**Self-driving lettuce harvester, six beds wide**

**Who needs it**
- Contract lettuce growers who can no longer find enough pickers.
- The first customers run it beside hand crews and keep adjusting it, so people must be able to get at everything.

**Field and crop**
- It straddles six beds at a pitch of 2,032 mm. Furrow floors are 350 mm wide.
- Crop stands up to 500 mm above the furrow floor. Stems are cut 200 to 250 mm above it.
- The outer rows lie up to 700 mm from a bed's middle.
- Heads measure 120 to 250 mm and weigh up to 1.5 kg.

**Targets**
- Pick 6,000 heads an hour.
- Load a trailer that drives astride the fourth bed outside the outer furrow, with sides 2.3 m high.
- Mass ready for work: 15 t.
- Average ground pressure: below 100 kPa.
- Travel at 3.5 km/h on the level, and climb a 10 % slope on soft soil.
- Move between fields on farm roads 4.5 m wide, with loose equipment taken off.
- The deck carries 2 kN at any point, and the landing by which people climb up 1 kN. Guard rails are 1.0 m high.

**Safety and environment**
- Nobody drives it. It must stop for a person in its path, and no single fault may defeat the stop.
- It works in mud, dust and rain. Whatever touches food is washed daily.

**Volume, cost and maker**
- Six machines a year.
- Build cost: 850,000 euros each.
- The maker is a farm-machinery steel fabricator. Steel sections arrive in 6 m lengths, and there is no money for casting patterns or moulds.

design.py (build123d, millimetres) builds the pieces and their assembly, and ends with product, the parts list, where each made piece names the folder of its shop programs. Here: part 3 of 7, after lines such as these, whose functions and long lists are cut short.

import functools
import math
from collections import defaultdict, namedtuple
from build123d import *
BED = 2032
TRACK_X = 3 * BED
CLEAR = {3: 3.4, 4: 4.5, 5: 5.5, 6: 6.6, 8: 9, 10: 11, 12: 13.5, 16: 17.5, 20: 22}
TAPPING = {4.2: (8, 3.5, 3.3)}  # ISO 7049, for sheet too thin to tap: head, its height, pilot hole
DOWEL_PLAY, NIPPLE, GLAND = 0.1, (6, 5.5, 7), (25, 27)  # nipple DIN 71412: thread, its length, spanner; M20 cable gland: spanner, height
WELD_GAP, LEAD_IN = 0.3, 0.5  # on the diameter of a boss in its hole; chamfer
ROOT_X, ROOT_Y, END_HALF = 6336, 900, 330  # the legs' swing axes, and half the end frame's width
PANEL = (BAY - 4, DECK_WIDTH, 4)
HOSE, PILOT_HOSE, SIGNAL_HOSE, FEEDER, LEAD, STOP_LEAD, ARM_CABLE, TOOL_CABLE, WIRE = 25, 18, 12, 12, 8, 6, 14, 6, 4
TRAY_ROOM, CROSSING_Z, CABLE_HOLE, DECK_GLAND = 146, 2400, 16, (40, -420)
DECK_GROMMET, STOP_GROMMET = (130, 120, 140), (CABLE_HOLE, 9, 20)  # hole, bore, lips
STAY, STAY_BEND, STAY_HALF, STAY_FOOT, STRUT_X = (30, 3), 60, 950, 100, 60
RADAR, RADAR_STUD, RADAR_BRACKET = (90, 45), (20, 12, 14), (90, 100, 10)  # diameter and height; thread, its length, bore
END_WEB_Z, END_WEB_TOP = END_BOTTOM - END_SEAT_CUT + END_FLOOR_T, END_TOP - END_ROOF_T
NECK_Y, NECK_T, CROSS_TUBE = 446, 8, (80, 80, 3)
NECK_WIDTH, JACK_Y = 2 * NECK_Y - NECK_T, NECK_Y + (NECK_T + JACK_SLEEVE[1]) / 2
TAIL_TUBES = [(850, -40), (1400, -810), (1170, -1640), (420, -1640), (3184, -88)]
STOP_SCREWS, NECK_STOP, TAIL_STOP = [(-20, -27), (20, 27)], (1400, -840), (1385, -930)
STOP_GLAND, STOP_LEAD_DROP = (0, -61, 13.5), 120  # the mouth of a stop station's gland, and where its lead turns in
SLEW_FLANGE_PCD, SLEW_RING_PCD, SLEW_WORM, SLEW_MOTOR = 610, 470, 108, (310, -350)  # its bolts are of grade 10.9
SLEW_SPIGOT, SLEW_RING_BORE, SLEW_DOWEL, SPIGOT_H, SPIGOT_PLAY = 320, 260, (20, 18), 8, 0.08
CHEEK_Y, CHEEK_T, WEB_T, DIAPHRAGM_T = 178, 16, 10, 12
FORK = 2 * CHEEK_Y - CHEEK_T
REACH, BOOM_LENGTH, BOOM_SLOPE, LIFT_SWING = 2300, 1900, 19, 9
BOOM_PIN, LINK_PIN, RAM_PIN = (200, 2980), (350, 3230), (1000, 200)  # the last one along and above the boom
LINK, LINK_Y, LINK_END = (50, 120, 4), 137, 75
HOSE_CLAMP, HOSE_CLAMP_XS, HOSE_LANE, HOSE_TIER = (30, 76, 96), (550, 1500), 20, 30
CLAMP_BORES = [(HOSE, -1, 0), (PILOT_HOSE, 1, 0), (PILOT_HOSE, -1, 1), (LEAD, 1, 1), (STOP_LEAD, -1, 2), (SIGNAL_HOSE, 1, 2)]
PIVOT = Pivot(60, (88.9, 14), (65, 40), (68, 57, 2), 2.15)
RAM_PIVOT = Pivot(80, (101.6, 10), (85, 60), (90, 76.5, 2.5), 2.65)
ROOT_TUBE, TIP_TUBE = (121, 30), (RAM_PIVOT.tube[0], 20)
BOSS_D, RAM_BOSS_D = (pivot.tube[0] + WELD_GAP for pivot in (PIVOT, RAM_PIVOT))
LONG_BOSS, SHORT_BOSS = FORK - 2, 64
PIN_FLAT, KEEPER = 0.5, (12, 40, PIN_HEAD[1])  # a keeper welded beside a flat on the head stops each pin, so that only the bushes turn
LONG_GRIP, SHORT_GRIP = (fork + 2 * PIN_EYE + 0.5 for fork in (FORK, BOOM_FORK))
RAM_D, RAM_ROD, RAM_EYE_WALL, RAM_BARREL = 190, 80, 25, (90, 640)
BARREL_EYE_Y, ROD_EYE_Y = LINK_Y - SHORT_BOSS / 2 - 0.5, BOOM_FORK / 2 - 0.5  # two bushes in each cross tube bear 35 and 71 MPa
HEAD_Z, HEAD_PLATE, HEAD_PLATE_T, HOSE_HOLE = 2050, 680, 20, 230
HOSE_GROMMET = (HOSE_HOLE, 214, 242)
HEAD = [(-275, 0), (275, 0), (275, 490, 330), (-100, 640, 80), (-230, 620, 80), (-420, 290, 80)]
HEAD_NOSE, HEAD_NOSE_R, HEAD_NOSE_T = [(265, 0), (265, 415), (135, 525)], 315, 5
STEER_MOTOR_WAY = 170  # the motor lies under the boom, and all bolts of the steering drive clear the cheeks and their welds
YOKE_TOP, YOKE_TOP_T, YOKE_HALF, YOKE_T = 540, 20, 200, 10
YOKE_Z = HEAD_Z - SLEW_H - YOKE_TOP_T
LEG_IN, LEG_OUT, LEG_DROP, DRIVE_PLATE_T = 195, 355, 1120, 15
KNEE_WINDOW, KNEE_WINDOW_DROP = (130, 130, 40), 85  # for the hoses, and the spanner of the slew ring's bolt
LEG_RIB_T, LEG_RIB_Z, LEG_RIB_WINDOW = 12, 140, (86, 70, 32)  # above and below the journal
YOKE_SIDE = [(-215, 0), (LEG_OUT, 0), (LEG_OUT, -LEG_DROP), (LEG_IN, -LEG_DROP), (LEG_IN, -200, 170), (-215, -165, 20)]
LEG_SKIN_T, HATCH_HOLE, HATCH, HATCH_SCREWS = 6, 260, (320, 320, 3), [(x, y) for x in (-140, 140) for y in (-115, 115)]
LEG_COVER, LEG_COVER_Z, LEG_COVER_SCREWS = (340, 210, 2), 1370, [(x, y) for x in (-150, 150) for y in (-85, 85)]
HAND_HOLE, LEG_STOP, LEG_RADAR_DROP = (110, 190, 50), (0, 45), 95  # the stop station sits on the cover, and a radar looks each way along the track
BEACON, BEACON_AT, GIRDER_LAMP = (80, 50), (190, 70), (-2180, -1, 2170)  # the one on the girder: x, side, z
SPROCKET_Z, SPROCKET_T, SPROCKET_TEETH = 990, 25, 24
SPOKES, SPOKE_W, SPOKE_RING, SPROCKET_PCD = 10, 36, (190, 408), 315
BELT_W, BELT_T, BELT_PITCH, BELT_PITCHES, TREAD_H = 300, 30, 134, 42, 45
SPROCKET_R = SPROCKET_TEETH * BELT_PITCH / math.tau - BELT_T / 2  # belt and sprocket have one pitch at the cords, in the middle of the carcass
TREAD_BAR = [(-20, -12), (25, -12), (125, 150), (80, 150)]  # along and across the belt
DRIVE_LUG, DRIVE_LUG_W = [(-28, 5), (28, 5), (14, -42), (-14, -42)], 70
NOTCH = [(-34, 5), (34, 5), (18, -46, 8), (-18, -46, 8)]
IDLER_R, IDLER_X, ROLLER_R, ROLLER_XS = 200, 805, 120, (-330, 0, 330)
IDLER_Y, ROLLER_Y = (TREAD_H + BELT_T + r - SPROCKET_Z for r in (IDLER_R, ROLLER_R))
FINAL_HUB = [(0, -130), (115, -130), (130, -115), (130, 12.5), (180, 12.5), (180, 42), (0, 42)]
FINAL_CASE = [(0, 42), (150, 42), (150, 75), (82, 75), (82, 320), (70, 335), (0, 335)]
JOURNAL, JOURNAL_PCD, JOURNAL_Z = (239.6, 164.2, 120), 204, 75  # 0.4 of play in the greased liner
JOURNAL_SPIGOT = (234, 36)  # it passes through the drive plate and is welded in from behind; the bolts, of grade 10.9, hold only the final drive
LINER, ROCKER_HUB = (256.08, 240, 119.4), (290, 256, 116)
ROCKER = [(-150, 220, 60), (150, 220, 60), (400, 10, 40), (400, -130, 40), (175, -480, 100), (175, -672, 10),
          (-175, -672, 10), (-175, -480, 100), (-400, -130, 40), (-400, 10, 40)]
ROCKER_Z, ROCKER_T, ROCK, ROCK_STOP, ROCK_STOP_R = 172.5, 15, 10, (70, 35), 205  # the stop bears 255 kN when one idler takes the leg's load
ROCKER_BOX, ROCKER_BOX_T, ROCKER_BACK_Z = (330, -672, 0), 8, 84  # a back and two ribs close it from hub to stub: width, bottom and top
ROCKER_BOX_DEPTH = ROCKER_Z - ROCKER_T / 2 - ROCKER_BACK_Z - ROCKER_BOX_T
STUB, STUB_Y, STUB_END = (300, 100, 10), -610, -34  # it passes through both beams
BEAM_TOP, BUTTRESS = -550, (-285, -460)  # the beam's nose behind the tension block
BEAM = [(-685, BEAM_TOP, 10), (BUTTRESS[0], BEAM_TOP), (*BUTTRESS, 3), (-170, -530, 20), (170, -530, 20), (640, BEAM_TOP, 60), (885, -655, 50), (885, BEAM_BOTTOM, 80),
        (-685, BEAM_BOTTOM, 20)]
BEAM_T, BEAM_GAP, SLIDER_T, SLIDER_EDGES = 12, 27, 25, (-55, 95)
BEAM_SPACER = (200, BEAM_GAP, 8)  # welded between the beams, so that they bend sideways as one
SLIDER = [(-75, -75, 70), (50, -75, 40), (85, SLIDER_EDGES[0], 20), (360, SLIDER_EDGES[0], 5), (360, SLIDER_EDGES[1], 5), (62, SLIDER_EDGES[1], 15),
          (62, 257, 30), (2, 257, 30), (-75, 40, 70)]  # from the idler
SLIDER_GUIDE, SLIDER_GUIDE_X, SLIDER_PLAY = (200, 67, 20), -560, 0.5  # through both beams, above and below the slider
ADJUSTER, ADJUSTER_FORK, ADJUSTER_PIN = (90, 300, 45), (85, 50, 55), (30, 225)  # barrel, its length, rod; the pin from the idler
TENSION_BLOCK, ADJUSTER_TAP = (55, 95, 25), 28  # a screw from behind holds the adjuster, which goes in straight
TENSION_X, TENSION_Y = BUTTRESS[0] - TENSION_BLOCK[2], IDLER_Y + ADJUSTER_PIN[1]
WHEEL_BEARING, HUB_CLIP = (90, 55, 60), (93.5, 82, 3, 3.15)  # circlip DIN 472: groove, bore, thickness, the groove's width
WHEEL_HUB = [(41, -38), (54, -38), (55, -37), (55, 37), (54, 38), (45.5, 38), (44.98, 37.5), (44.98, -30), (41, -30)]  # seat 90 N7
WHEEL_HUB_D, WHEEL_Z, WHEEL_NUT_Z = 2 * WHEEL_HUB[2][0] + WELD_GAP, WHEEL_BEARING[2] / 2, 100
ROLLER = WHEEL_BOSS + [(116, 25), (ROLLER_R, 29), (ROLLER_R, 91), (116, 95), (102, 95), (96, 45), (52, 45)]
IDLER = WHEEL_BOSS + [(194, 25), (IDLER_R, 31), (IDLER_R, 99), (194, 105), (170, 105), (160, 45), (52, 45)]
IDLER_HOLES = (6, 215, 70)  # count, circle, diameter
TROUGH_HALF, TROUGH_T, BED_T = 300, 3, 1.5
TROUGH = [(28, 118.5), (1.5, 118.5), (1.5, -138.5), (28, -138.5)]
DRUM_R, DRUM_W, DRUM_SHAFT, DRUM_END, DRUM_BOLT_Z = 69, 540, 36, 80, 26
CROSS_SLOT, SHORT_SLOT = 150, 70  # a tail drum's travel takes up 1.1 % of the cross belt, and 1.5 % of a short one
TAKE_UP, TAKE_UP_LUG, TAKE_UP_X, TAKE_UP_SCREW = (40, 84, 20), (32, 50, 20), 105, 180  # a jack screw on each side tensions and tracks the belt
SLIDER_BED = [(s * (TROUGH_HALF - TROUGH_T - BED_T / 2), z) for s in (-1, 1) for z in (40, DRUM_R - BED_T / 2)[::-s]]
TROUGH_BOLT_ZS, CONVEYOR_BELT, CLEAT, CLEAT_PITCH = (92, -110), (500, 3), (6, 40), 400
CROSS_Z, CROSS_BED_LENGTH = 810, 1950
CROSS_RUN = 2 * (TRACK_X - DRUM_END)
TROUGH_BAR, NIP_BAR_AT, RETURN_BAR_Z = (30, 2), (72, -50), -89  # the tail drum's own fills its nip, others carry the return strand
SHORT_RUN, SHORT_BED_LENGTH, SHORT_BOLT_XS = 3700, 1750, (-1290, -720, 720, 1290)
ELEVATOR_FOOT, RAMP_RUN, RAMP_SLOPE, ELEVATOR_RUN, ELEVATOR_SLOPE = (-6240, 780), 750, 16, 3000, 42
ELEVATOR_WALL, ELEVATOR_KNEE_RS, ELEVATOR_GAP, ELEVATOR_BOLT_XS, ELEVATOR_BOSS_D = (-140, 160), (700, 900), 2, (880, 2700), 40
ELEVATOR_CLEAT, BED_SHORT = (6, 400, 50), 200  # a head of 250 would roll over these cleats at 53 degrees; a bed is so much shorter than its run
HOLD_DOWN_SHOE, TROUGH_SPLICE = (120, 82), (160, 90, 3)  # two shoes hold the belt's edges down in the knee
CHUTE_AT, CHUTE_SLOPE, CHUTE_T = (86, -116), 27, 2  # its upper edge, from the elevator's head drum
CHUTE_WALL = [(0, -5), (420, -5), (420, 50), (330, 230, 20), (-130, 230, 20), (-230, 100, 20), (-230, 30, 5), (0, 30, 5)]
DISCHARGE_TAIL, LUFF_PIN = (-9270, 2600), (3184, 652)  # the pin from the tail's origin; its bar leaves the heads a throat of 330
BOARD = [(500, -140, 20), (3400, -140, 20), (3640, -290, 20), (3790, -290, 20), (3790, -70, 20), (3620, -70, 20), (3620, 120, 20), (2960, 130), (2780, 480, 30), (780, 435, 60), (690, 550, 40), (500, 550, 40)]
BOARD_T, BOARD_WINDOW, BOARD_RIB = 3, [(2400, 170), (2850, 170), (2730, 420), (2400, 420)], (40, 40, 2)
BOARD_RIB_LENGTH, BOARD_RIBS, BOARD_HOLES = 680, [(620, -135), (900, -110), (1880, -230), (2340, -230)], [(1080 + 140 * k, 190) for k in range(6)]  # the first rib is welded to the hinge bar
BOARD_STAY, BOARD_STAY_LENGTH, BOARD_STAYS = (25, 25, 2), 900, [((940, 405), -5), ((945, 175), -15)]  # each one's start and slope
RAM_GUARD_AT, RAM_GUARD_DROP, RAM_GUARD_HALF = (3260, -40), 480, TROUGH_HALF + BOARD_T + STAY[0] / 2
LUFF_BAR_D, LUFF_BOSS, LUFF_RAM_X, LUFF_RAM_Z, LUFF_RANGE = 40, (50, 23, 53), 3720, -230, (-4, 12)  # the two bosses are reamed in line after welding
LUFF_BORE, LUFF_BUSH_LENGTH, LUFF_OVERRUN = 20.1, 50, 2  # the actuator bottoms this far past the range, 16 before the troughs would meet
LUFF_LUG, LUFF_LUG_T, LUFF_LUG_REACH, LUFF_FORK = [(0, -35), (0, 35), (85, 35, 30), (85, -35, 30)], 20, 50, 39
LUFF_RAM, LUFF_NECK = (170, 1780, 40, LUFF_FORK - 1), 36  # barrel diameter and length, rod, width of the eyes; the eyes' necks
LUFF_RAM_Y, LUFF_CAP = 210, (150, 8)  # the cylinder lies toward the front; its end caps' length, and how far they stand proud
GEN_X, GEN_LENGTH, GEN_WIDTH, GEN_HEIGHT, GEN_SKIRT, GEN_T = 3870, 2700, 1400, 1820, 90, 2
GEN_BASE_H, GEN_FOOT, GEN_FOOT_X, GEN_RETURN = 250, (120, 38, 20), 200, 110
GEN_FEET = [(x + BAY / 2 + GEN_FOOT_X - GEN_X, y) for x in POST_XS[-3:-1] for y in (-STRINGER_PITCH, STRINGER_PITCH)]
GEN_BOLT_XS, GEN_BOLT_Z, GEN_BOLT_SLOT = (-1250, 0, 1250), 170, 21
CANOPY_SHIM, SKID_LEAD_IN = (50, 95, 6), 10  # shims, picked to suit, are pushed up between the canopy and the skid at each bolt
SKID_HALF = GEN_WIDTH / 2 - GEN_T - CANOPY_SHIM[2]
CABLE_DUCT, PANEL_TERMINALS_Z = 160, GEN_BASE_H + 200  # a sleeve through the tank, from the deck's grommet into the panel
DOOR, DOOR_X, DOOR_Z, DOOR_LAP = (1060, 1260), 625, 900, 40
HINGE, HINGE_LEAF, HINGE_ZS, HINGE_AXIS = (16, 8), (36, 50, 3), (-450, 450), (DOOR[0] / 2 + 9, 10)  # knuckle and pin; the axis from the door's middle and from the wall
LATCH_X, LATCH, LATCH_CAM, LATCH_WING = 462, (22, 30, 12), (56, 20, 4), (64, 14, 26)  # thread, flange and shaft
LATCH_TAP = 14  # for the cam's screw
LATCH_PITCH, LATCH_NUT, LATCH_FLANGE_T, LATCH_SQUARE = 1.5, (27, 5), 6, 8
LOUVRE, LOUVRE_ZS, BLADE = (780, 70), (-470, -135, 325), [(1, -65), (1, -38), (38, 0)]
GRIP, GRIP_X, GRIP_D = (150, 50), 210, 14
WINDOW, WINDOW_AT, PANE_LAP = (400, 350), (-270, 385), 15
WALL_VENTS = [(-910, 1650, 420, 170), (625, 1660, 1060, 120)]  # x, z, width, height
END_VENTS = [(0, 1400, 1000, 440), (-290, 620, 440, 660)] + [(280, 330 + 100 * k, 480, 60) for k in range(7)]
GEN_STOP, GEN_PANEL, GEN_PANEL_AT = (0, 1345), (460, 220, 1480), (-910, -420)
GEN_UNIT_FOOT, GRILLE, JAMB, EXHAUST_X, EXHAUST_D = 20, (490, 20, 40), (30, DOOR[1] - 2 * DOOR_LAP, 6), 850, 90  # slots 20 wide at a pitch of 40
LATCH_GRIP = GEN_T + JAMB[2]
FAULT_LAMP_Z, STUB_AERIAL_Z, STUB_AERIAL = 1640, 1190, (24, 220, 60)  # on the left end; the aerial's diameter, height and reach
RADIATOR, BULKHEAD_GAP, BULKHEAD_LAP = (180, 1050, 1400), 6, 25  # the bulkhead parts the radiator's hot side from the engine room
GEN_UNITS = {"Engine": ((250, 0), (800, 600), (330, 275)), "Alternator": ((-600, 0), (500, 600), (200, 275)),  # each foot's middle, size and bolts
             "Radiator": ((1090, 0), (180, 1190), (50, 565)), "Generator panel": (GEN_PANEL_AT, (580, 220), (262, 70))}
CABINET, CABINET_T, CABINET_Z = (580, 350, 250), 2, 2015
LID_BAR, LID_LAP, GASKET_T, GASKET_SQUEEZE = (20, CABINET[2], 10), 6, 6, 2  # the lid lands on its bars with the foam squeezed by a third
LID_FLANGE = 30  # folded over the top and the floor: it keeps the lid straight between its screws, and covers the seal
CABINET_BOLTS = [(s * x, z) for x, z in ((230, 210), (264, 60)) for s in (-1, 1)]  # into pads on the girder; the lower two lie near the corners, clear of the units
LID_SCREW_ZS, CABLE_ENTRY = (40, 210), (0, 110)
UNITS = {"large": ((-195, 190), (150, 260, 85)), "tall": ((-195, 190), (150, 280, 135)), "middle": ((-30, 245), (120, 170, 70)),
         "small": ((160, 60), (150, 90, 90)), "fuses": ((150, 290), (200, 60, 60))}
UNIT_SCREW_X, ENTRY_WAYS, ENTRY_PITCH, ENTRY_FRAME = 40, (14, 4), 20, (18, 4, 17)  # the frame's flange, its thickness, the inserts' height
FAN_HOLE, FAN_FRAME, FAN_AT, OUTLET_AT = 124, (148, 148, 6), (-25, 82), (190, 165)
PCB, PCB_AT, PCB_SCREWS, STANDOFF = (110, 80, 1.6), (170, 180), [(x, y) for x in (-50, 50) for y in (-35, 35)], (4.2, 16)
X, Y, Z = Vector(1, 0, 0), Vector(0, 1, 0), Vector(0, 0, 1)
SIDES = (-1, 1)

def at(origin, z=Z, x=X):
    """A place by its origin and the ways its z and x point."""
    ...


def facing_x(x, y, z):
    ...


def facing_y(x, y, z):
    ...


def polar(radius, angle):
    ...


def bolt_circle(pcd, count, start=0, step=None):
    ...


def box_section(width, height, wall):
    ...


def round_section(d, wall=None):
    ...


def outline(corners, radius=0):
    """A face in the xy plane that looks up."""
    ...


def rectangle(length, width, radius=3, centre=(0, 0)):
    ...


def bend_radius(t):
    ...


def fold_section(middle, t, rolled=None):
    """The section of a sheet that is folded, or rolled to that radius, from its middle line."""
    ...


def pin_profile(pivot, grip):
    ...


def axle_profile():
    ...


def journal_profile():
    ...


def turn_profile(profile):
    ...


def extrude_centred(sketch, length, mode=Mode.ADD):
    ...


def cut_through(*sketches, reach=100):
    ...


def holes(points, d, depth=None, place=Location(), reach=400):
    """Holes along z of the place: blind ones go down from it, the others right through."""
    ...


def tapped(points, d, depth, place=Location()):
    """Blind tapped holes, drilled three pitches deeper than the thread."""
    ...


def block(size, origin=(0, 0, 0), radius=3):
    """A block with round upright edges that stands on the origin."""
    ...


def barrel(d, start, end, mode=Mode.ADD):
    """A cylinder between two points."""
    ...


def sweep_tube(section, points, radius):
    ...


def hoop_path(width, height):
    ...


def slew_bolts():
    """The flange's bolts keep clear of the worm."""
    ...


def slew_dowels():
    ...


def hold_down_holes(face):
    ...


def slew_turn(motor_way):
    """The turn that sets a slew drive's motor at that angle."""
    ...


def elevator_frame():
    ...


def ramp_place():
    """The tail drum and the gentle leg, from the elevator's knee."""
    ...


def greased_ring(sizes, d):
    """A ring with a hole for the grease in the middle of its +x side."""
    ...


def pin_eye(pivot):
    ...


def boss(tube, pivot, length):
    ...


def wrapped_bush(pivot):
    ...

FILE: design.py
def headed_pin(pivot, grip):
    turn_profile(pin_profile(pivot, grip))
    split(bisect_by=Plane.YZ.offset(pivot.d / 2 + PIN_FLAT), keep=Keep.BOTTOM)


def circlip(pivot):
    outside, bore, t = pivot.clip
    extrude(round_section(outside, (outside - bore) / 2), t)
    cut_through(rectangle(20, 6, 0, (bore / 2, 0)))


def make_pin_eye():
    with BuildPart() as p:
        pin_eye(PIVOT)
    return p.part


def make_ram_pin_eye():
    with BuildPart() as p:
        pin_eye(RAM_PIVOT)
    return p.part


def make_root_boss():
    with BuildPart() as p:
        boss(ROOT_TUBE, PIVOT, LONG_BOSS)
    return p.part


def make_tip_boss():
    with BuildPart() as p:
        boss(TIP_TUBE, PIVOT, LONG_BOSS)
    return p.part


def make_long_boss():
    with BuildPart() as p:
        boss(PIVOT.tube, PIVOT, LONG_BOSS)
    return p.part


def make_short_boss():
    with BuildPart() as p:
        boss(RAM_PIVOT.tube, RAM_PIVOT, SHORT_BOSS)
    return p.part


def make_link_tube():
    with BuildPart() as p:
        extrude_centred(box_section(*LINK), BOOM_LENGTH + 2 * LINK_END)
        for s, d in zip(SIDES, (RAM_BOSS_D, BOSS_D)):
            holes([(0, s * BOOM_LENGTH / 2)], d, place=facing_x(0, 0, 0))
    return p.part


def make_hose_clamp():  # its halves and cover plate are drawn as one
    with BuildPart() as p:
        block(HOSE_CLAMP)
        holes([(0, 0)], CLEAR[10])
        for d, lane, tier in CLAMP_BORES:
            holes([(lane * HOSE_LANE, (tier + 0.5) * HOSE_TIER)], d, place=facing_x(0, 0, 0))
    return p.part


def make_pivot_bush():
    with BuildPart() as p:
        wrapped_bush(PIVOT)
    return p.part


def make_ram_pin_bush():
    with BuildPart() as p:
        wrapped_bush(RAM_PIVOT)
    return p.part


def make_long_pin():
    with BuildPart() as p:
        headed_pin(PIVOT, LONG_GRIP)
    return p.part


def make_short_pin():
    with BuildPart() as p:
        headed_pin(PIVOT, SHORT_GRIP)
    return p.part


def make_ram_pin():
    with BuildPart() as p:
        headed_pin(RAM_PIVOT, LONG_GRIP)
    return p.part


def make_pin_keeper():
    with BuildPart() as p:
        block(KEEPER, radius=0)
    return p.part


def make_circlip():
    with BuildPart() as p:
        circlip(PIVOT)
    return p.part


def make_ram_pin_circlip():
    with BuildPart() as p:
        circlip(RAM_PIVOT)
    return p.part


def make_lift_barrel():
    with BuildPart() as p:
        barrel(RAM_PIVOT.d + 2 * RAM_EYE_WALL, (0, -BARREL_EYE_Y, 0), (0, BARREL_EYE_Y, 0))
        barrel(RAM_ROD, (0, 0, 0), (RAM_BARREL[0], 0, 0))
        barrel(RAM_D, (RAM_BARREL[0], 0, 0), (RAM_BARREL[1], 0, 0))
        block((130, 110, 60), (200, 0, RAM_D / 2 - 20))  # load-holding valves
        barrel(RAM_ROD + 0.1, (RAM_BARREL[0] + 100, 0, 0), (RAM_BARREL[1], 0, 0), Mode.SUBTRACT)
        holes([(0, 0)], RAM_PIVOT.bush[0], place=facing_y(0, 0, 0))
    return p.part


def make_lift_rod():
    with BuildPart() as p:
        barrel(PIVOT.d + 2 * RAM_EYE_WALL, (0, -ROD_EYE_Y, 0), (0, ROD_EYE_Y, 0))
        barrel(RAM_ROD, (0, 0, 0), (-RAM_BARREL[1], 0, 0))
        holes([(0, 0)], PIVOT.bush[0], place=facing_y(0, 0, 0))
    return p.part


def head_pins():
    """The outer pins of boom and link, as (x from the swing axis, z)."""
    dx, dz = polar(BOOM_LENGTH, -BOOM_SLOPE)
    return [(x + dx, z + dz) for x, z in (BOOM_PIN, LINK_PIN)]


def make_head_plate():
    with BuildPart() as p:
        extrude(round_section(HEAD_PLATE), HEAD_PLATE_T)
        holes([(0, 0)], SLEW_SPIGOT)
        holes(slew_bolts(), 20, place=slew_turn(STEER_MOTOR_WAY))
        hold_down_holes(at((0, 0, 0), -Z))
    return p.part


def make_head_cheek():
    with BuildPart() as p:
        extrude_centred(outline(HEAD), CHEEK_T)
        holes([(x - REACH, z - HEAD_Z - HEAD_PLATE_T) for x, z in head_pins()], BOSS_D)
        holes([BEACON_AT], 10)
    return p.part


def make_head_nose():
    with BuildPart() as p:
        extrude_centred(fold_section(HEAD_NOSE, HEAD_NOSE_T, HEAD_NOSE_R), FORK)
    return p.part


def make_marker_lamp():
    with BuildPart() as p:
        turn_profile([(0, -12), (5, -12), (5, 0), (BEACON[0] / 2, 0), (BEACON[0] / 2, BEACON[1], 20), (0, BEACON[1])])
    return p.part


def make_yoke_top():
    with BuildPart() as p:
        with BuildSketch():
            Circle(YOKE_TOP / 2)
            Rectangle(LEG_OUT + LEG_SKIN_T, 2 * YOKE_HALF, align=(Align.MIN, Align.CENTER))
        extrude(amount=YOKE_TOP_T)
        holes([(0, 0)], HOSE_HOLE)
        hold_down_holes(Pos(0, 0, YOKE_TOP_T))
        holes(bolt_circle(SLEW_RING_PCD, 8), CLEAR[16])
        holes(slew_dowels(), SLEW_DOWEL[0] + DOWEL_PLAY)
    return p.part


def make_hose_grommet():
    with BuildPart() as p:
        grommet(HOSE_GROMMET, YOKE_TOP_T, 6)
    return p.part


def make_yoke_side():
    with BuildPart() as p:
        extrude_centred(outline(YOKE_SIDE), YOKE_T)
        holes([(0, -LEG_RADAR_DROP)], RADAR_STUD[0])
    return p.part

def make_drive_plate():  # it closes the leg's box right up to the yoke's top
    with BuildPart() as p:
        top = YOKE_Z - SPROCKET_Z
        extrude(rectangle(2 * (YOKE_HALF - YOKE_T), LEG_DROP, 0, (0, top - LEG_DROP / 2)), DRIVE_PLATE_T)
        cut_through(rectangle(*KNEE_WINDOW, (0, top - KNEE_WINDOW_DROP)))
        holes([(0, 0)], JOURNAL_SPIGOT[0] + WELD_GAP)
        holes([(0, -ROCK_STOP_R)], ROCK_STOP[0] + WELD_GAP)
    return p.part


def make_leg_rib():
    with BuildPart() as p:
        extrude_centred(rectangle(LEG_OUT - LEG_IN - DRIVE_PLATE_T, 2 * (YOKE_HALF - YOKE_T), 0), LEG_RIB_T)
        cut_through(rectangle(*LEG_RIB_WINDOW))
    return p.part


def make_leg_skin():
    with BuildPart() as p:
        extrude(rectangle(2 * YOKE_HALF, LEG_DROP, 0, (0, YOKE_Z - LEG_DROP / 2 - SPROCKET_Z)), LEG_SKIN_T)
        holes([(0, 0)], HATCH_HOLE)
        holes(HATCH_SCREWS, 6)
        cover = Pos(0, LEG_COVER_Z - SPROCKET_Z)
        cut_through(cover * rectangle(*HAND_HOLE))
        holes(LEG_COVER_SCREWS, 6, place=cover)
    return p.part


def make_leg_hatch():
    with BuildPart() as p:
        block(HATCH, radius=30)
        holes(HATCH_SCREWS, CLEAR[6])
    return p.part


def make_leg_cover():
    with BuildPart() as p:
        block(LEG_COVER, radius=10)
        holes(LEG_COVER_SCREWS, CLEAR[6])
        holes(STOP_SCREWS, TAPPING[4.2][2], place=Pos(*LEG_STOP))
        holes([(0, -STOP_LEAD_DROP)], CABLE_HOLE, place=Pos(*LEG_STOP))
    return p.part


def make_rock_stop():
    with BuildPart() as p:
        extrude(round_section(ROCK_STOP[0]), LEG_IN - LEG_OUT - ROCK_STOP[1])
    return p.part


# ======== Tracks
def make_final_drive_case():
    with BuildPart() as p:
        turn_profile(FINAL_CASE)
        holes(bolt_circle(JOURNAL_PCD, 8), 16, 26, Pos(0, 0, JOURNAL_Z))
    return p.part


def make_final_drive_hub():
    with BuildPart() as p:
        turn_profile(FINAL_HUB)
        holes(bolt_circle(SPROCKET_PCD, SPOKES), 16, 25, at((0, 0, SPROCKET_T / 2), -Z))
    return p.part


def make_sprocket():
    with BuildPart() as p:
        with BuildSketch() as windows:
            Circle(SPOKE_RING[1])
            Circle(SPOKE_RING[0], mode=Mode.SUBTRACT)
            with PolarLocations(SPROCKET_R / 2, SPOKES):
                Rectangle(SPROCKET_R, SPOKE_W, mode=Mode.SUBTRACT)
            fillet(windows.vertices(), 20)
        cutter = extrude(amount=SPROCKET_T, both=True, mode=Mode.PRIVATE)
        with BuildSketch():
            Circle(SPROCKET_R)
            with PolarLocations(SPROCKET_R, SPROCKET_TEETH):
                add(outline(NOTCH), rotation=-90, mode=Mode.SUBTRACT)
        extrude(amount=SPROCKET_T / 2, both=True)
        add(cutter, mode=Mode.SUBTRACT)
        holes([(0, 0)], 2 * FINAL_HUB[2][0] + 0.6)
        holes(bolt_circle(SPROCKET_PCD, SPOKES), CLEAR[16])
    return p.part


def belt_line(out=0):
    """The track's inner face round the sprocket and the two idlers, or a line that far outside it; it starts at the top."""
    reach = math.hypot(IDLER_X, IDLER_Y)
    slope = math.degrees(math.atan2(IDLER_Y, IDLER_X) + math.acos((SPROCKET_R - IDLER_R) / reach))
    wraps = [((0, 0), SPROCKET_R, 90, 180 - slope), ((-IDLER_X, IDLER_Y), IDLER_R, 180 - slope, 270),
             ((IDLER_X, IDLER_Y), IDLER_R, 270, 360 + slope), ((0, 0), SPROCKET_R, slope, 90)]
    arcs = [Edge.make_three_point_arc(*[Vector(c) + Vector(polar(r + out, t)) for t in (a, (a + b) / 2, b)]) for c, r, a, b in wraps]
    return Wire([e for a, b in zip(arcs, arcs[1:]) for e in (a, Edge.make_line(a @ 1, b @ 0))] + arcs[-1:])


def make_rubber_track():
    with BuildPart() as p:
        extrude_centred(Face(belt_line(BELT_T), [belt_line()]), BELT_W)
        line, lugs = belt_line(), []
        for k in range(2 * BELT_PITCHES):
            share, side = k / (2 * BELT_PITCHES), SIDES[k % 2]
            place = at(line @ share, Z, -(line % share))
            bar = outline([(x - TREAD_BAR[2][0] / 2 + 10, side * z) for x, z in TREAD_BAR])
            lugs.append(place * Solid.extrude(at((0, BELT_T + TREAD_H + 5, 0), Y) * bar, (0, -TREAD_H - BELT_T, 0)))
            if side < 0 and (line @ share).length > SPROCKET_R + 60:  # the lugs that sit in the sprocket's notches are left undrawn
                lugs.append(place * Solid.extrude(Pos(0, 0, -DRIVE_LUG_W / 2) * outline(DRIVE_LUG), (0, 0, DRIVE_LUG_W)))
        add(lugs)
        extrude_centred(Face(belt_line(BELT_T + TREAD_H)), BELT_W, Mode.INTERSECT)
    return p.part


def make_rocking_journal():
    with BuildPart() as p:
        turn_profile(journal_profile())
        holes(bolt_circle(JOURNAL_PCD, 8), CLEAR[16])
    return p.part


def make_rocking_liner():
    with BuildPart() as p:
        greased_ring(LINER, 4)  # shut in between the final drive and the drive plate
    return p.part


def make_rocker_hub():
    with BuildPart() as p:
        greased_ring(ROCKER_HUB, NIPPLE[0])
    return p.part


def make_rocker_plate():
    with BuildPart() as p:
        with BuildSketch():
            add(outline(ROCKER))
            Circle((ROCKER_HUB[0] + WELD_GAP) / 2, mode=Mode.SUBTRACT)
            SlotArc(Edge.make_circle(ROCK_STOP_R, start_angle=270 - ROCK, end_angle=270 + ROCK), ROCK_STOP[0] + 1, mode=Mode.SUBTRACT)
        extrude(amount=ROCKER_T / 2, both=True)
    return p.part


def make_rocker_rib():
    with BuildPart() as p:
        width, bottom, top = ROCKER_BOX
        extrude_centred(outline([(bottom, 0), (top, 0), (top, -ROCKER_BOX_DEPTH), (bottom, -ROCKER_BOX_DEPTH)]), ROCKER_BOX_T)
    return p.part


def stub_hole():
    return rectangle(STUB[0] + WELD_GAP, STUB[1] + WELD_GAP, 2 * STUB[2], (0, STUB_Y))


def make_rocker_back():
    with BuildPart() as p:
        width, bottom, top = ROCKER_BOX
        block((width + ROCKER_BOX_T, top - bottom, ROCKER_BOX_T), (0, (top + bottom) / 2, 0))
        holes([(0, 0)], ROCKER_HUB[0] + WELD_GAP)
        cut_through(stub_hole())
    return p.part


def make_rocker_stub():
    with BuildPart() as p:
        extrude(box_section(*STUB), ROCKER_Z - ROCKER_T / 2 - STUB_END)
    return p.part


def fixed_axles():
    return [(x, ROLLER_Y) for x in ROLLER_XS] + [(IDLER_X, IDLER_Y)]


def slider_guides():
    return [(SLIDER_GUIDE_X, IDLER_Y + edge + s * SLIDER_GUIDE[2] / 2 - SLIDER_PLAY * (s < 0)) for s, edge in zip(SIDES, SLIDER_EDGES)]


def make_track_beam():
    with BuildPart() as p:
        extrude_centred(outline(BEAM), BEAM_T)
        holes(fixed_axles(), WHEEL_HUB_D)  # the rollers' hubs lie in saddles
        cut_through(stub_hole())
        cut_through(*[rectangle(SLIDER_GUIDE[0] + WELD_GAP, SLIDER_GUIDE[2] + WELD_GAP, 0, q) for q in slider_guides()])
    return p.part


def make_beam_spacer():
    with BuildPart() as p:
        extrude_centred(rectangle(*BEAM_SPACER[:2], 0), BEAM_SPACER[2])
    return p.part


def make_slider_guide():
    with BuildPart() as p:
        extrude_centred(rectangle(*SLIDER_GUIDE[:2]), SLIDER_GUIDE[2])
    return p.part


def make_idler_slider():
    with BuildPart() as p:
        extrude_centred(outline(SLIDER), SLIDER_T)
        holes([(0, 0)], WHEEL_HUB_D)
        holes([ADJUSTER_PIN], 20.5)
    return p.part


def make_tension_block():
    with BuildPart() as p:
        block(TENSION_BLOCK, (0, TENSION_Y - BEAM_TOP - TENSION_BLOCK[1] / 2, 0), 0)
        holes([(0, 0)], CLEAR[16])
    return p.part


def make_track_adjuster():  # grease ram, recoil spring and forked rod are drawn as one, at the working length
    with BuildPart() as p:
        (d, length, rod), (reach, high, wide), pin = ADJUSTER, ADJUSTER_FORK, TENSION_X + IDLER_X - ADJUSTER_PIN[0]
        root = pin + high / 2 - reach
        turn_profile([(0, 0), (d / 2, 0), (d / 2, length, 5), (rod / 2, length), (rod / 2, root), (0, root)])
        block((wide, high, reach), (0, 0, root))
        extrude(Pos(0, 0, root + 20) * rectangle(BEAM_GAP, 2 * high, 0), reach, mode=Mode.SUBTRACT)
        holes([(0, 0)], 16, ADJUSTER_TAP, at((0, 0, 0), -Z))
        holes([(0, pin)], 20.5, place=facing_x(0, 0, 0))
        barrel(16, (0, 0, length - 30), (0, d / 2 + 18, length - 30))  # grease valve
    return p.part


def make_wheel_hub():
    with BuildPart() as p:
        turn_profile(WHEEL_HUB)
        barrel(HUB_CLIP[0], (0, 0, WHEEL_Z), (0, 0, WHEEL_Z + HUB_CLIP[3]), Mode.SUBTRACT)
    return p.part


def make_hub_circlip():
    with BuildPart() as p:
        outside, bore, t, groove = HUB_CLIP
        extrude(round_section(outside, (outside - bore) / 2), t)
        cut_through(rectangle(20, 16, 0, (bore / 2, 0)))
    return p.part


def bearing_ring(seat, play):
    """A ring from its seat to the raceway; the two rows of rollers are drawn as a ridge on the inner ring"""
    r, w = (WHEEL_BEARING[0] + WHEEL_BEARING[1]) / 4 + play, WHEEL_BEARING[2]
    return [(seat, 0), (r - 4, 0), (r + 4, -w / 2), (r - 4, -w), (seat, -w)]


def make_wheel_bearing_outer():
    with BuildPart() as p:
        turn_profile(bearing_ring(WHEEL_BEARING[0] / 2, 0.01))
    return p.part


def make_wheel_bearing_inner():
    with BuildPart() as p:
        turn_profile(bearing_ring(WHEEL_BEARING[1] / 2, -0.01))
    return p.part


def make_wheel_axle():
    with BuildPart() as p:
        turn_profile(axle_profile())
    return p.part


def make_mid_roller():
    with BuildPart() as p:
        turn_profile(ROLLER)
    return p.part


def make_idler_wheel():
    with BuildPart() as p:
        turn_profile(IDLER)
        holes(bolt_circle(IDLER_HOLES[1], IDLER_HOLES[0]), IDLER_HOLES[2])
    return p.part


# ======== Conveyors
def trough_side(length, slot):
    """A side with slots for the drums' bolts, and for the motor's lead between them. Gives the place of its web."""
    web, ends = at((0, 0, 0), -X, Z), [s * (length / 2 - DRUM_END) for s in SIDES]
    extrude_centred(fold_section(TROUGH, TROUGH_T), length)
    cut_through(*[web * rectangle(SHORT_SLOT, CABLE_HOLE, 7, (x, 0)) for x in ends], reach=10)
    cut_through(*[web * rectangle(slot, CLEAR[10], 5, (x, s * DRUM_BOLT_Z)) for x in ends for s in SIDES], reach=10)
    return web


def belt_loop(run):
    with BuildSketch(Plane.XZ) as s:
        SlotCenterPoint((run / 2, 0), (run, 0), 2 * (DRUM_R + CONVEYOR_BELT[1]))
        SlotCenterPoint((run / 2, 0), (run, 0), 2 * DRUM_R, mode=Mode.SUBTRACT)
    return s.sketch


def make_cross_trough_side():
    with BuildPart() as p:
        trough_side(BED, CROSS_SLOT)
    return p.part


def make_cross_slider_bed():
    with BuildPart() as p:
        extrude_centred(fold_section(SLIDER_BED, BED_T), CROSS_BED_LENGTH)
    return p.part


def make_trough_bar():
    with BuildPart() as p:
        extrude_centred(round_section(*TROUGH_BAR), 2 * (TROUGH_HALF - TROUGH_T))
    return p.part


def make_short_trough_side():
    with BuildPart() as p:
        web = trough_side(SHORT_RUN + 2 * DRUM_END, SHORT_SLOT)
        holes([(x, z) for x in SHORT_BOLT_XS for z in TROUGH_BOLT_ZS], CLEAR[10], 10, web)
    return p.part


def make_short_slider_bed():
    with BuildPart() as p:
        extrude_centred(fold_section(SLIDER_BED, BED_T), SHORT_BED_LENGTH)
    return p.part


def drum_taps():
    return [t for s in SIDES for t in taps(10, [(0, k * DRUM_BOLT_Z, s * (TROUGH_HALF - TROUGH_T)) for k in SIDES], Z * -s, 24)]


def drum_shaft():
    half = TROUGH_HALF - TROUGH_T
    extrude_centred(round_section(DRUM_SHAFT), 2 * half)
    for s in SIDES:
        end = at((0, 0, s * half), Z * s)
        extrude(end * rectangle(50, 76, 8), -25)
        holes([(0, k * DRUM_BOLT_Z) for k in SIDES], 10, 24, end)


def make_drum_shaft():
    with BuildPart() as p:
        drum_shaft()
    return p.part


def make_tail_drum_shaft():
    with BuildPart() as p:
        drum_shaft()
        (x, y), half = NIP_BAR_AT, DRUM_W / 2 + 10
        barrel(TROUGH_BAR[0], (x, y, -half), (x, y, half))
        for s in SIDES:
            extrude_centred(Pos(0, 0, s * half) * outline([(15, -30), (x, y - 22, 10), (x + 24, y, 10), (15, 20)]), 4)
    return p.part


def make_take_up_block():
    with BuildPart() as p:
        block(TAKE_UP)
        holes([(0, s * DRUM_BOLT_Z) for s in SIDES], CLEAR[10])
    return p.part


def make_take_up_lug():
    with BuildPart() as p:
        block(TAKE_UP_LUG, radius=0)
        holes([(0, 0)], 16)
    return p.part


def chute_section():
    y, top = TROUGH_HALF + CHUTE_T / 2, CHUTE_WALL[3][1]
    return [(-y, top), (-y, 0), (y, 0), (y, top)]


def make_transfer_chute():
    with BuildPart() as p:
        extrude_centred(fold_section(chute_section(), CHUTE_T), 1000)
        extrude_centred(at((0, 0, 0), -X, Z) * outline(CHUTE_WALL), 1000, Mode.INTERSECT)
    return p.part


def make_drum_shell():  # its crown of 1 mm is left off
    with BuildPart() as p:
        extrude_centred(round_section(2 * DRUM_R), DRUM_W)
        holes([(0, 0)], DRUM_SHAFT + 0.1)
    return p.part


def make_cross_belt():
    with BuildPart() as p:
        extrude_centred(belt_loop(CROSS_RUN), CONVEYOR_BELT[0])
    return p.part


def make_cleated_belt():
    with BuildPart() as p:
        extrude_centred(belt_loop(SHORT_RUN), CONVEYOR_BELT[0])
        height = DRUM_R + CONVEYOR_BELT[1] + CLEAT[1] / 2
        with Locations(*[(x, 0, s * height) for x in range(CLEAT_PITCH // 2, SHORT_RUN, CLEAT_PITCH) for s in SIDES]):
            Box(CLEAT[0], CONVEYOR_BELT[0] - 40, CLEAT[1])
    return p.part


def on_ramp(x, z):
    p = (ramp_place() * Pos(x, 0, z)).position
    return p.X, p.Z


def in_knee(z):
    """Where the lines so far above the axes of both legs meet."""
    return z * math.tan(math.radians(ELEVATOR_SLOPE - RAMP_SLOPE) / 2), z


def shoe_centre():
    return in_knee(DRUM_R + CONVEYOR_BELT[1] + HOLD_DOWN_SHOE[0] / 2)


def make_elevator_side():
    with BuildPart() as p:
        (low, high), end = ELEVATOR_WALL, ELEVATOR_RUN + DRUM_END
        mouth = [(elevator_frame().inverse() * Pos(-TRACK_X - ELEVATOR_GAP, 0, CROSS_Z + z)).position for x, z in (TROUGH[0], TROUGH[-1])]
        extrude_centred(outline([*[(q.X, q.Z) for q in mouth], (*on_ramp(DRUM_END, low), 200), (*in_knee(low), ELEVATOR_KNEE_RS[0]), (end, low, 10), (end, high, 60),
                                 (*in_knee(high), ELEVATOR_KNEE_RS[1]), (*on_ramp(DRUM_END, high), 200)]), TROUGH_T)
        holes([(x, s * DRUM_BOLT_Z) for x in (0, ELEVATOR_RUN) for s in SIDES] + [(x, TROUGH_BOLT_ZS[0]) for x in ELEVATOR_BOLT_XS] + [shoe_centre()], CLEAR[10])
        holes([(ELEVATOR_RUN, 0)], CABLE_HOLE)
        tail = Pos(*on_ramp(0, 0)) * Rot(0, 0, RAMP_SLOPE - ELEVATOR_SLOPE)
        cut_through(*[tail * rectangle(SHORT_SLOT, CLEAR[10], 5, (0, s * DRUM_BOLT_Z)) for s in SIDES])
    return p.part


def make_elevator_bed():
    with BuildPart() as p:
        extrude_centred(fold_section(SLIDER_BED, BED_T), (ELEVATOR_RUN - BED_SHORT) / 2)
    return p.part


def make_ramp_bed():
    with BuildPart() as p:
        extrude_centred(fold_section(SLIDER_BED, BED_T), RAMP_RUN - BED_SHORT)
    return p.part


def make_belt_shoe():
    with BuildPart() as p:
        extrude(round_section(HOLD_DOWN_SHOE[0]), HOLD_DOWN_SHOE[1])
        holes([(0, 0)], CLEAR[10])
    return p.part


def make_trough_splice():
    """It laps the cross trough under the bolts of that belt's drum motor."""
    with BuildPart() as p:
        block(TROUGH_SPLICE, (TROUGH_SPLICE[0] / 2 - 25, 0, 0), 10)
        holes([(0, s * DRUM_BOLT_Z) for s in SIDES], CLEAR[10])
        holes([(0, 0)], CABLE_HOLE)
    return p.part


def swan_neck(r):
    """All that lies within r of the elevator's axis, rounded under the shoes."""
    with BuildSketch() as s:
        for x, z in (on_ramp(0, 0), (ELEVATOR_RUN, 0)):
            SlotCenterPoint((x / 2, z / 2), (x, z), 2 * r)
        fillet(s.vertices().sort_by_distance(in_knee(r))[0], shoe_centre()[1] - r)
    return Plane.XZ * s.sketch


def make_elevator_belt():
    with BuildPart() as p:
        face = DRUM_R + CONVEYOR_BELT[1]
        extrude_centred(swan_neck(face), CONVEYOR_BELT[0])
        extrude_centred(swan_neck(DRUM_R), CONVEYOR_BELT[0], Mode.SUBTRACT)
        legs = [ramp_place() * Pos(RAMP_RUN - x, 0, 0) for x in range(CLEAT_PITCH // 2, RAMP_RUN, CLEAT_PITCH)] + [Pos(x, 0, 0) for x in range(CLEAT_PITCH // 2, ELEVATOR_RUN, CLEAT_PITCH)]
        with Locations(*[place * Pos(0, 0, s * (face + ELEVATOR_CLEAT[2] / 2 - 0.5)) for place in legs for s in SIDES]):
            Box(*ELEVATOR_CLEAT[:2], ELEVATOR_CLEAT[2] + 1)
    return p.part


def luff_pin():
    """The discharge conveyor's hinge, as (x, z) from its tail drum."""
    return ROOT_X + END_HALF + LUFF_PIN[0] + DISCHARGE_TAIL[0], END_WEB_TOP + LUFF_PIN[1] - DISCHARGE_TAIL[1]


def luff_points():
    """The hinge, and the actuator's pins on the jib and on the conveyor, from the discharge conveyor's tail drum."""
    pivot, reach = Vector(luff_pin()[0], 0, luff_pin()[1]), CROSS_TUBE[0] / 2 + LUFF_LUG_REACH
    return pivot, pivot + Vector(reach, LUFF_RAM_Y, TAIL_TUBES[-1][1] - LUFF_PIN[1]), Vector(LUFF_RAM_X - reach, LUFF_RAM_Y, LUFF_RAM_Z)


def luff_stroke():
    pivot, anchor, eye = luff_points()
    return ram_range(anchor, pivot, eye, [-a for a in LUFF_RANGE])


def make_side_board():
    with BuildPart() as p:
        extrude_centred(outline(BOARD), BOARD_T)
        cut_through(outline(BOARD_WINDOW, 20), rectangle(CROSS_TUBE[0] + WELD_GAP, CROSS_TUBE[1] + WELD_GAP, 6, (LUFF_RAM_X, LUFF_RAM_Z)))
        holes(BOARD_HOLES, 45)
        holes([luff_pin()], LUFF_BAR_D + WELD_GAP)
        holes([(SHORT_RUN / 2 + x, z) for x in SHORT_BOLT_XS for z in TROUGH_BOLT_ZS], CLEAR[10])
    return p.part


def make_board_stay():
    with BuildPart() as p:
        extrude(box_section(*BOARD_STAY), BOARD_STAY_LENGTH)
    return p.part


def make_board_rib():
    with BuildPart() as p:
        extrude(box_section(*BOARD_RIB), BOARD_RIB_LENGTH)
    return p.part


def ram_guard_path():
    return hoop_path(2 * RAM_GUARD_HALF, RAM_GUARD_DROP)


def make_ram_guard():
    with BuildPart() as p:
        sweep_tube(STAY, ram_guard_path(), STAY_BEND)
    return p.part


def make_luff_bar():
    with BuildPart() as p:
        extrude_centred(round_section(LUFF_BAR_D), NECK_WIDTH - 1)
        for s in SIDES:
            tapped([(0, 0)], 16, 26, at((0, 0, s * (NECK_WIDTH - 1) / 2), Z * s))
    return p.part


def make_luff_lug():
    with BuildPart() as p:
        extrude(outline(LUFF_LUG), -LUFF_LUG_T)
        holes([(LUFF_LUG_REACH, 0)], 16)
    return p.part


def make_luff_cheek():  # with the lug it makes a fork, so that the pin is borne at both ends
    with BuildPart() as p:
        extrude(outline(LUFF_LUG), LUFF_LUG_T)
        holes([(LUFF_LUG_REACH, 0)], LUFF_BORE)
    return p.part


def make_luff_barrel():
    with BuildPart() as p:
        d, length, rod, eye = LUFF_RAM
        barrel(50, (0, -eye / 2, 0), (0, eye / 2, 0))
        barrel(LUFF_NECK, (0, 0, 0), (110, 0, 0))
        barrel(d - 2 * LUFF_CAP[1], (50, 0, 0), (length, 0, 0))
        for x in (50, length - LUFF_CAP[0]):
            barrel(d, (x, 0, 0), (x + LUFF_CAP[0], 0, 0))
        pivot, anchor, pin = luff_points()
        barrel(rod + 0.1, ((anchor - pin).length - length + luff_stroke()[0] - LUFF_OVERRUN, 0, 0), (length, 0, 0), Mode.SUBTRACT)
        holes([(0, 0)], LUFF_BORE, place=facing_y(0, 0, 0))
    return p.part


def make_luff_rod():
    with BuildPart() as p:
        d, length, rod, eye = LUFF_RAM
        barrel(50, (0, -eye / 2, 0), (0, eye / 2, 0))
        barrel(LUFF_NECK, (0, 0, 0), (-110, 0, 0))
        barrel(rod, (-110, 0, 0), (-length, 0, 0))
        holes([(0, 0)], LUFF_BORE, place=facing_y(0, 0, 0))
    return p.part


# ======== Generator
def canopy_section():
    x, y = (GEN_LENGTH - GEN_T) / 2, GEN_T / 2
    return [(-x, GEN_RETURN), (-x, y), (x, y), (x, GEN_RETURN)]


def roof_section():
    y = GEN_WIDTH / 2 + 12
    return [(-y, -25), (-y, GEN_T / 2), (y, GEN_T / 2), (y, -25)]


def base_taps():
    sides = [t for s in SIDES for t in taps(10, [(x, s * SKID_HALF, GEN_BOLT_Z) for x in GEN_BOLT_XS], Y * -s, 26)]
    return sides + taps(16, [(*p, GEN_BASE_H) for unit in GEN_UNITS for p in foot_holes(unit)], -Z, 32)


def foot_holes(unit):
    (x, y), size, (dx, dy) = GEN_UNITS[unit]
    return [(x + a * dx, y + b * dy) for a in SIDES for b in SIDES]


def foot_plate(unit):
    block((*GEN_UNITS[unit][1], GEN_UNIT_FOOT), (*GEN_UNITS[unit][0], GEN_BASE_H), 10)
    holes(foot_holes(unit), CLEAR[16])


def grille(x, z, width, height):
    """A vent, as slots that keep a hand out."""
    columns, rows = math.ceil(width / (GRILLE[0] + GRILLE[1])), (height + GRILLE[1]) // GRILLE[2]
    pitch = (width + GRILLE[1]) / columns
    return [rectangle(pitch - GRILLE[1], GRILLE[1], 0, (x + (i - (columns - 1) / 2) * pitch, z + (k - (rows - 1) / 2) * GRILLE[2]))
            for i in range(columns) for k in range(rows)]


def door_blank(louvres, hinge_side):
    extrude(rectangle(*DOOR, 15), GEN_T)
    cut_through(*[rectangle(*LOUVRE, 10, (0, z)) for z in louvres])
    holes([(-hinge_side * LATCH_X, 0)], LATCH[0] + 0.2)


def make_generator_base():
    with BuildPart() as p:
        block((GEN_LENGTH - 20, 2 * SKID_HALF, GEN_BASE_H), radius=2 * SKID_LEAD_IN)  # skid and fuel tank
        chamfer(p.edges().group_by(Axis.Z)[-1], SKID_LEAD_IN)
        holes([GEN_PANEL_AT], CABLE_DUCT)
        holes(GEN_FEET, 70, GEN_BASE_H - 26, Pos(0, 0, GEN_BASE_H))
        holes(GEN_FEET, CLEAR[16])
        barrel(90, (450, -560, 0), (450, -560, GEN_BASE_H + 90))  # filler, behind the engine door
        for tap in base_taps():
            barrel(tap["d"], tap["from"], tap["to"], Mode.SUBTRACT)
    return p.part


def make_engine():
    with BuildPart() as p:
        foot_plate("Engine")
        block((900, 460, 620), (250, 0, GEN_BASE_H), 40)
        block((820, 260, 240), (250, 0, GEN_BASE_H + 620), 40)
        barrel(90, (500, 0, GEN_BASE_H + 800), (500, 0, 1500))
        barrel(300, (50, 0, 1560), (950, 0, 1560))  # silencer
        barrel(EXHAUST_D, (EXHAUST_X, 0, 1560), (EXHAUST_X, 0, GEN_HEIGHT + 30))  # tail pipe, drawn with its rain flap shut
        barrel(220, (0, 230, 1000), (450, 230, 1000))  # air filter
        barrel(120, (700, 0, 750), (900, 0, 750))
        barrel(640, (900, 0, 750), (1000, 0, 750))  # fan in its cowl
    return p.part


def make_alternator():
    with BuildPart() as p:
        foot_plate("Alternator")
        barrel(500, (-200, 0, 580), (-950, 0, 580))
        block((500, 420, 150), (-600, 0, GEN_BASE_H), 10)
        block((360, 340, 220), (-700, 0, 760), 10)  # terminal box
    return p.part


def make_radiator():
    with BuildPart() as p:
        foot_plate("Radiator")
        block(RADIATOR, (*GEN_UNITS["Radiator"][0], GEN_BASE_H), 10)
    return p.part


def make_generator_panel():
    with BuildPart() as p:
        foot_plate("Generator panel")
        block(GEN_PANEL, (*GEN_PANEL_AT, GEN_BASE_H), 10)  # breakers, 24 V battery and charger
        holes([GEN_PANEL_AT], CABLE_DUCT, reach=PANEL_TERMINALS_Z)  # the terminal room, which opens at the front, is drawn as a pocket
        cut_through(facing_y(GEN_PANEL_AT[0], GEN_PANEL_AT[1] - GEN_PANEL[1] / 2, 1300) * rectangle(240, 160), reach=4)
    return p.part


def make_canopy_side():
    with BuildPart() as p:
        extrude(Pos(0, 0, GEN_SKIRT) * fold_section(canopy_section(), GEN_T), GEN_HEIGHT - GEN_SKIRT)
        face = facing_y(0, 0, 0)
        cut_through(*[face * rectangle(DOOR[0] - 2 * DOOR_LAP, DOOR[1] - 2 * DOOR_LAP, 15, (s * DOOR_X, DOOR_Z)) for s in SIDES], reach=5)
        cut_through(face * Sketch([slot for vent in WALL_VENTS for slot in grille(*vent)]), reach=5)
        cut_through(*[face * rectangle(GEN_BOLT_SLOT, CLEAR[10], 5, (x, GEN_BOLT_Z)) for x in GEN_BOLT_XS], reach=5)
        holes(STOP_SCREWS, TAPPING[4.2][2], 5, face * Pos(*GEN_STOP))
        holes([(0, -STOP_LEAD_DROP)], CABLE_HOLE, 5, face * Pos(*GEN_STOP))
    return p.part


def make_canopy_shim():
    with BuildPart() as p:
        length = CANOPY_SHIM[1]
        block(CANOPY_SHIM, (0, GEN_SKIRT - GEN_BOLT_Z + length / 2, 0))
        cut_through(rectangle(CLEAR[10], length, 5, (0, (length - CLEAR[10]) / 2)))
    return p.part


def make_door_jamb():
    with BuildPart() as p:
        block(JAMB)
    return p.part


def make_canopy_end():
    with BuildPart() as p:
        extrude(rectangle(GEN_WIDTH - 2 * GEN_RETURN + 60, GEN_HEIGHT - GEN_SKIRT, 0, (0, (GEN_HEIGHT + GEN_SKIRT) / 2)), -GEN_T)
        cut_through(Sketch([slot for vent in END_VENTS for slot in grille(*vent)]))
    return p.part


def make_radiator_bulkhead():
    with BuildPart() as p:
        wall, core, foot, head = GEN_WIDTH / 2 - GEN_T, RADIATOR[1] / 2 - BULKHEAD_LAP, GEN_BASE_H + BULKHEAD_GAP, GEN_BASE_H + RADIATOR[2] - BULKHEAD_LAP
        half = [(core, head, 10), (core, foot), (wall, foot), (wall, GEN_HEIGHT)]
        extrude(outline(half + [(-c[0], *c[1:]) for c in half[::-1]]), GEN_T)
    return p.part


def make_canopy_roof():
    with BuildPart() as p:
        extrude_centred(fold_section(roof_section(), GEN_T), GEN_LENGTH + 30)
        holes([(0, 0)], EXHAUST_D + 20, 5, at((0, GEN_T, EXHAUST_X), Y))
    return p.part


def make_engine_door():
    with BuildPart() as p:
        door_blank(LOUVRE_ZS, 1)
    return p.part


def make_panel_door():
    with BuildPart() as p:
        door_blank(LOUVRE_ZS[:2], -1)
        cut_through(rectangle(*WINDOW, 15, WINDOW_AT))
    return p.part

def make_door_pane():
    with BuildPart() as p:
        extrude(rectangle(WINDOW[0] + 2 * PANE_LAP, WINDOW[1] + 2 * PANE_LAP, 20), 4)
    return p.part


def make_louvre_blade():
    with BuildPart() as p:
        extrude_centred(fold_section(BLADE, GEN_T), LOUVRE[0])
    return p.part


def make_door_grip():
    with BuildPart() as p:
        sweep_tube((GRIP_D,), hoop_path(*GRIP), 1.5 * GRIP_D)
    return p.part


def hinge_leaf(way, seat, knuckles):
    """A leaf that lies at that height, to one side of the axis y, and its knuckles from y to y."""
    (d, pin), (length, width, t), axis = HINGE, HINGE_LEAF, HINGE_AXIS[1]
    block((length, 2 * width, t), (way * (length + d + 2) / 2, 0, seat))
    for a, b in knuckles:
        barrel(d, (0, a, axis), (0, b, axis))
        block((d, b - a, axis / 2), (way * d / 2, (a + b) / 2, seat), 0)


def make_hinge_frame_leaf():
    with BuildPart() as p:
        end = HINGE_LEAF[1]
        hinge_leaf(1, 0, [(-end, -end / 2), (end / 2, end)])
        barrel(HINGE[1], (0, -end, HINGE_AXIS[1]), (0, end, HINGE_AXIS[1]))
    return p.part


def make_hinge_door_leaf():
    with BuildPart() as p:
        half = HINGE_LEAF[1] / 2 - 0.1
        hinge_leaf(-1, GEN_T, [(-half, half)])
        holes([(0, HINGE_AXIS[1])], HINGE[1] + 0.1, place=facing_y(0, 0, 0))
    return p.part


def make_latch_housing():
    with BuildPart() as p:
        thread, flange, shaft = (d / 2 for d in LATCH)
        back, front = 0.1 - LATCH_GRIP, GEN_T + LATCH_FLANGE_T
        turn_profile([(shaft + 0.05, back), (thread, back), (thread, GEN_T), (flange, GEN_T), (flange, front, 2), (shaft + 0.05, front)])
    return p.part


def make_latch_nut():
    with BuildPart() as p:
        extrude(hexagon(LATCH_NUT[0]), LATCH_NUT[1])
        holes([(0, 0)], LATCH[0])
    return p.part


def make_latch_wing():
    with BuildPart() as p:
        front, end = GEN_T + LATCH_FLANGE_T, 0.2 - LATCH_GRIP - LATCH_CAM[2]
        block((LATCH_WING[1], LATCH_WING[0], LATCH_WING[2]), (0, 0, front), 5)
        barrel(LATCH[2], (0, 0, -LATCH_GRIP), (0, 0, front))
        block((LATCH_SQUARE, LATCH_SQUARE, LATCH_CAM[2]), (0, 0, end), 0)
        holes([(0, 0)], 6, LATCH_TAP, at((0, 0, end), -Z))
    return p.part


def make_latch_cam():
    with BuildPart() as p:
        reach, width, t = LATCH_CAM
        block((reach + width / 2, width, t), ((reach - width / 2) / 2, 0, -LATCH_GRIP - t), 8)
        cut_through(rectangle(LATCH_SQUARE + 0.1, LATCH_SQUARE + 0.1, 0))
    return p.part


def make_stub_aerial():
    with BuildPart() as p:
        d, height, reach = STUB_AERIAL
        barrel(10, (0, 0, -12), (0, 0, 0))
        sweep_tube((d,), [(0, 0, 0), (0, 0, reach), (0, height, reach)], d)
    return p.part


# ======== Cabinets and oil
def cabinet_section():
    x = (CABINET[0] - CABINET_T) / 2
    return [(-x, CABINET[1]), (-x, CABINET_T / 2), (x, CABINET_T / 2), (x, CABINET[1])]


def lid_section():
    y, lap = CABINET_T / 2, LID_LAP + bend_radius(CABINET_T) + CABINET_T / 2
    return [(-LID_FLANGE, -lap), (y, -lap), (y, CABINET[2] + lap), (-LID_FLANGE, CABINET[2] + lap)]


def outlet_place():
    return at((CABINET[0] / 2, *OUTLET_AT), -X, Y)


def lid_screws():
    return [(s * (CABINET[0] + LID_BAR[0]) / 2, z) for s in SIDES for z in LID_SCREW_ZS]


def entry_window():
    return [n * ENTRY_PITCH for n in ENTRY_WAYS]


def entry_ways():
    columns, rows = ENTRY_WAYS
    return [((i - (columns - 1) / 2) * ENTRY_PITCH, (k - (rows - 1) / 2) * ENTRY_PITCH) for i in range(columns) for k in range(rows)]


def entry_screws():
    length, width = entry_window()
    return [(a * (length + ENTRY_FRAME[0]) / 2, b * (width + ENTRY_FRAME[0]) / 2) for a in SIDES for b in SIDES]


def cabinet_plate():
    x = CABINET[0] / 2 - CABINET_T
    extrude(outline([(-x, CABINET_T, 4), (x, CABINET_T, 4), (x, CABINET[1]), (-x, CABINET[1])]), CABINET_T)


def unit_taps():
    return taps(4, [(s * UNIT_SCREW_X, 0, 0) for s in SIDES], Z, 10)


def electric_unit(size):
    """A cased unit with cooling ribs and a row of terminals, tapped from below."""
    length, width, height = UNITS[size][1]
    with BuildPart() as p:
        block((length, width, height))
        with Locations((0, 10, height)), GridLocations(length / 6, 0, 5, 1):
            Box(8, width - 40, 12, mode=Mode.SUBTRACT)
        block((length - 30, 14, 12), (0, 10 - width / 2, height), 1)
        holes([(s * UNIT_SCREW_X, 0) for s in SIDES], 4, 10, at((0, 0, 0), -Z))
    return p.part


def make_cabinet_body():
    with BuildPart() as p:
        extrude(fold_section(cabinet_section(), CABINET_T), CABINET[2])
        holes(CABINET_BOLTS, CLEAR[10], 5, facing_y(0, 0, 0))
        cut_through(outlet_place() * rectangle(FAN_HOLE, FAN_HOLE, 0), reach=5)
    return p.part


def make_lid_bar():
    with BuildPart() as p:
        block(LID_BAR, (0, LID_BAR[1] / 2, 0), 0)
        holes([(0, z) for z in LID_SCREW_ZS], 5)
    return p.part


def make_cabinet_floor():
    with BuildPart() as p:
        cabinet_plate()
        holes([(x + s * UNIT_SCREW_X, y) for x, y in sorted({p for p, size in UNITS.values()}) for s in SIDES], CLEAR[4])
        holes(PCB_SCREWS, STANDOFF[0], place=Pos(*PCB_AT))
        cut_through(rectangle(FAN_HOLE, FAN_HOLE, 0, FAN_AT))
    return p.part


def make_cabinet_top():
    with BuildPart() as p:
        cabinet_plate()
        cut_through(rectangle(*entry_window(), 3, CABLE_ENTRY))
        holes(entry_screws(), TAPPING[4.2][2], place=Pos(*CABLE_ENTRY))
    return p.part


def grommet(sizes, t, lip):
    a, b, c = (d / 2 for d in sizes)
    turn_profile([(b, -lip), (c, -lip), (c, 0), (a, 0), (a, t), (c, t), (c, t + lip), (b, t + lip)])


def make_cable_entry():
    with BuildPart() as p:
        (length, width), (flange, t, height) = entry_window(), ENTRY_FRAME
        block((length + 2 * flange, width + 2 * flange, t), radius=6)
        block((length + 6, width + 6, height))
        holes(entry_ways(), ARM_CABLE + 0.2)  # each slit insert fits its cable, and spare ways are blank; all are drawn alike
        holes(entry_screws(), CLEAR[4])
    return p.part


def make_deck_grommet():
    with BuildPart() as p:
        grommet(DECK_GROMMET, PANEL[2], 3)
    return p.part


def make_stop_grommet():
    with BuildPart() as p:
        grommet(STOP_GROMMET, GEN_T, 2)
    return p.part
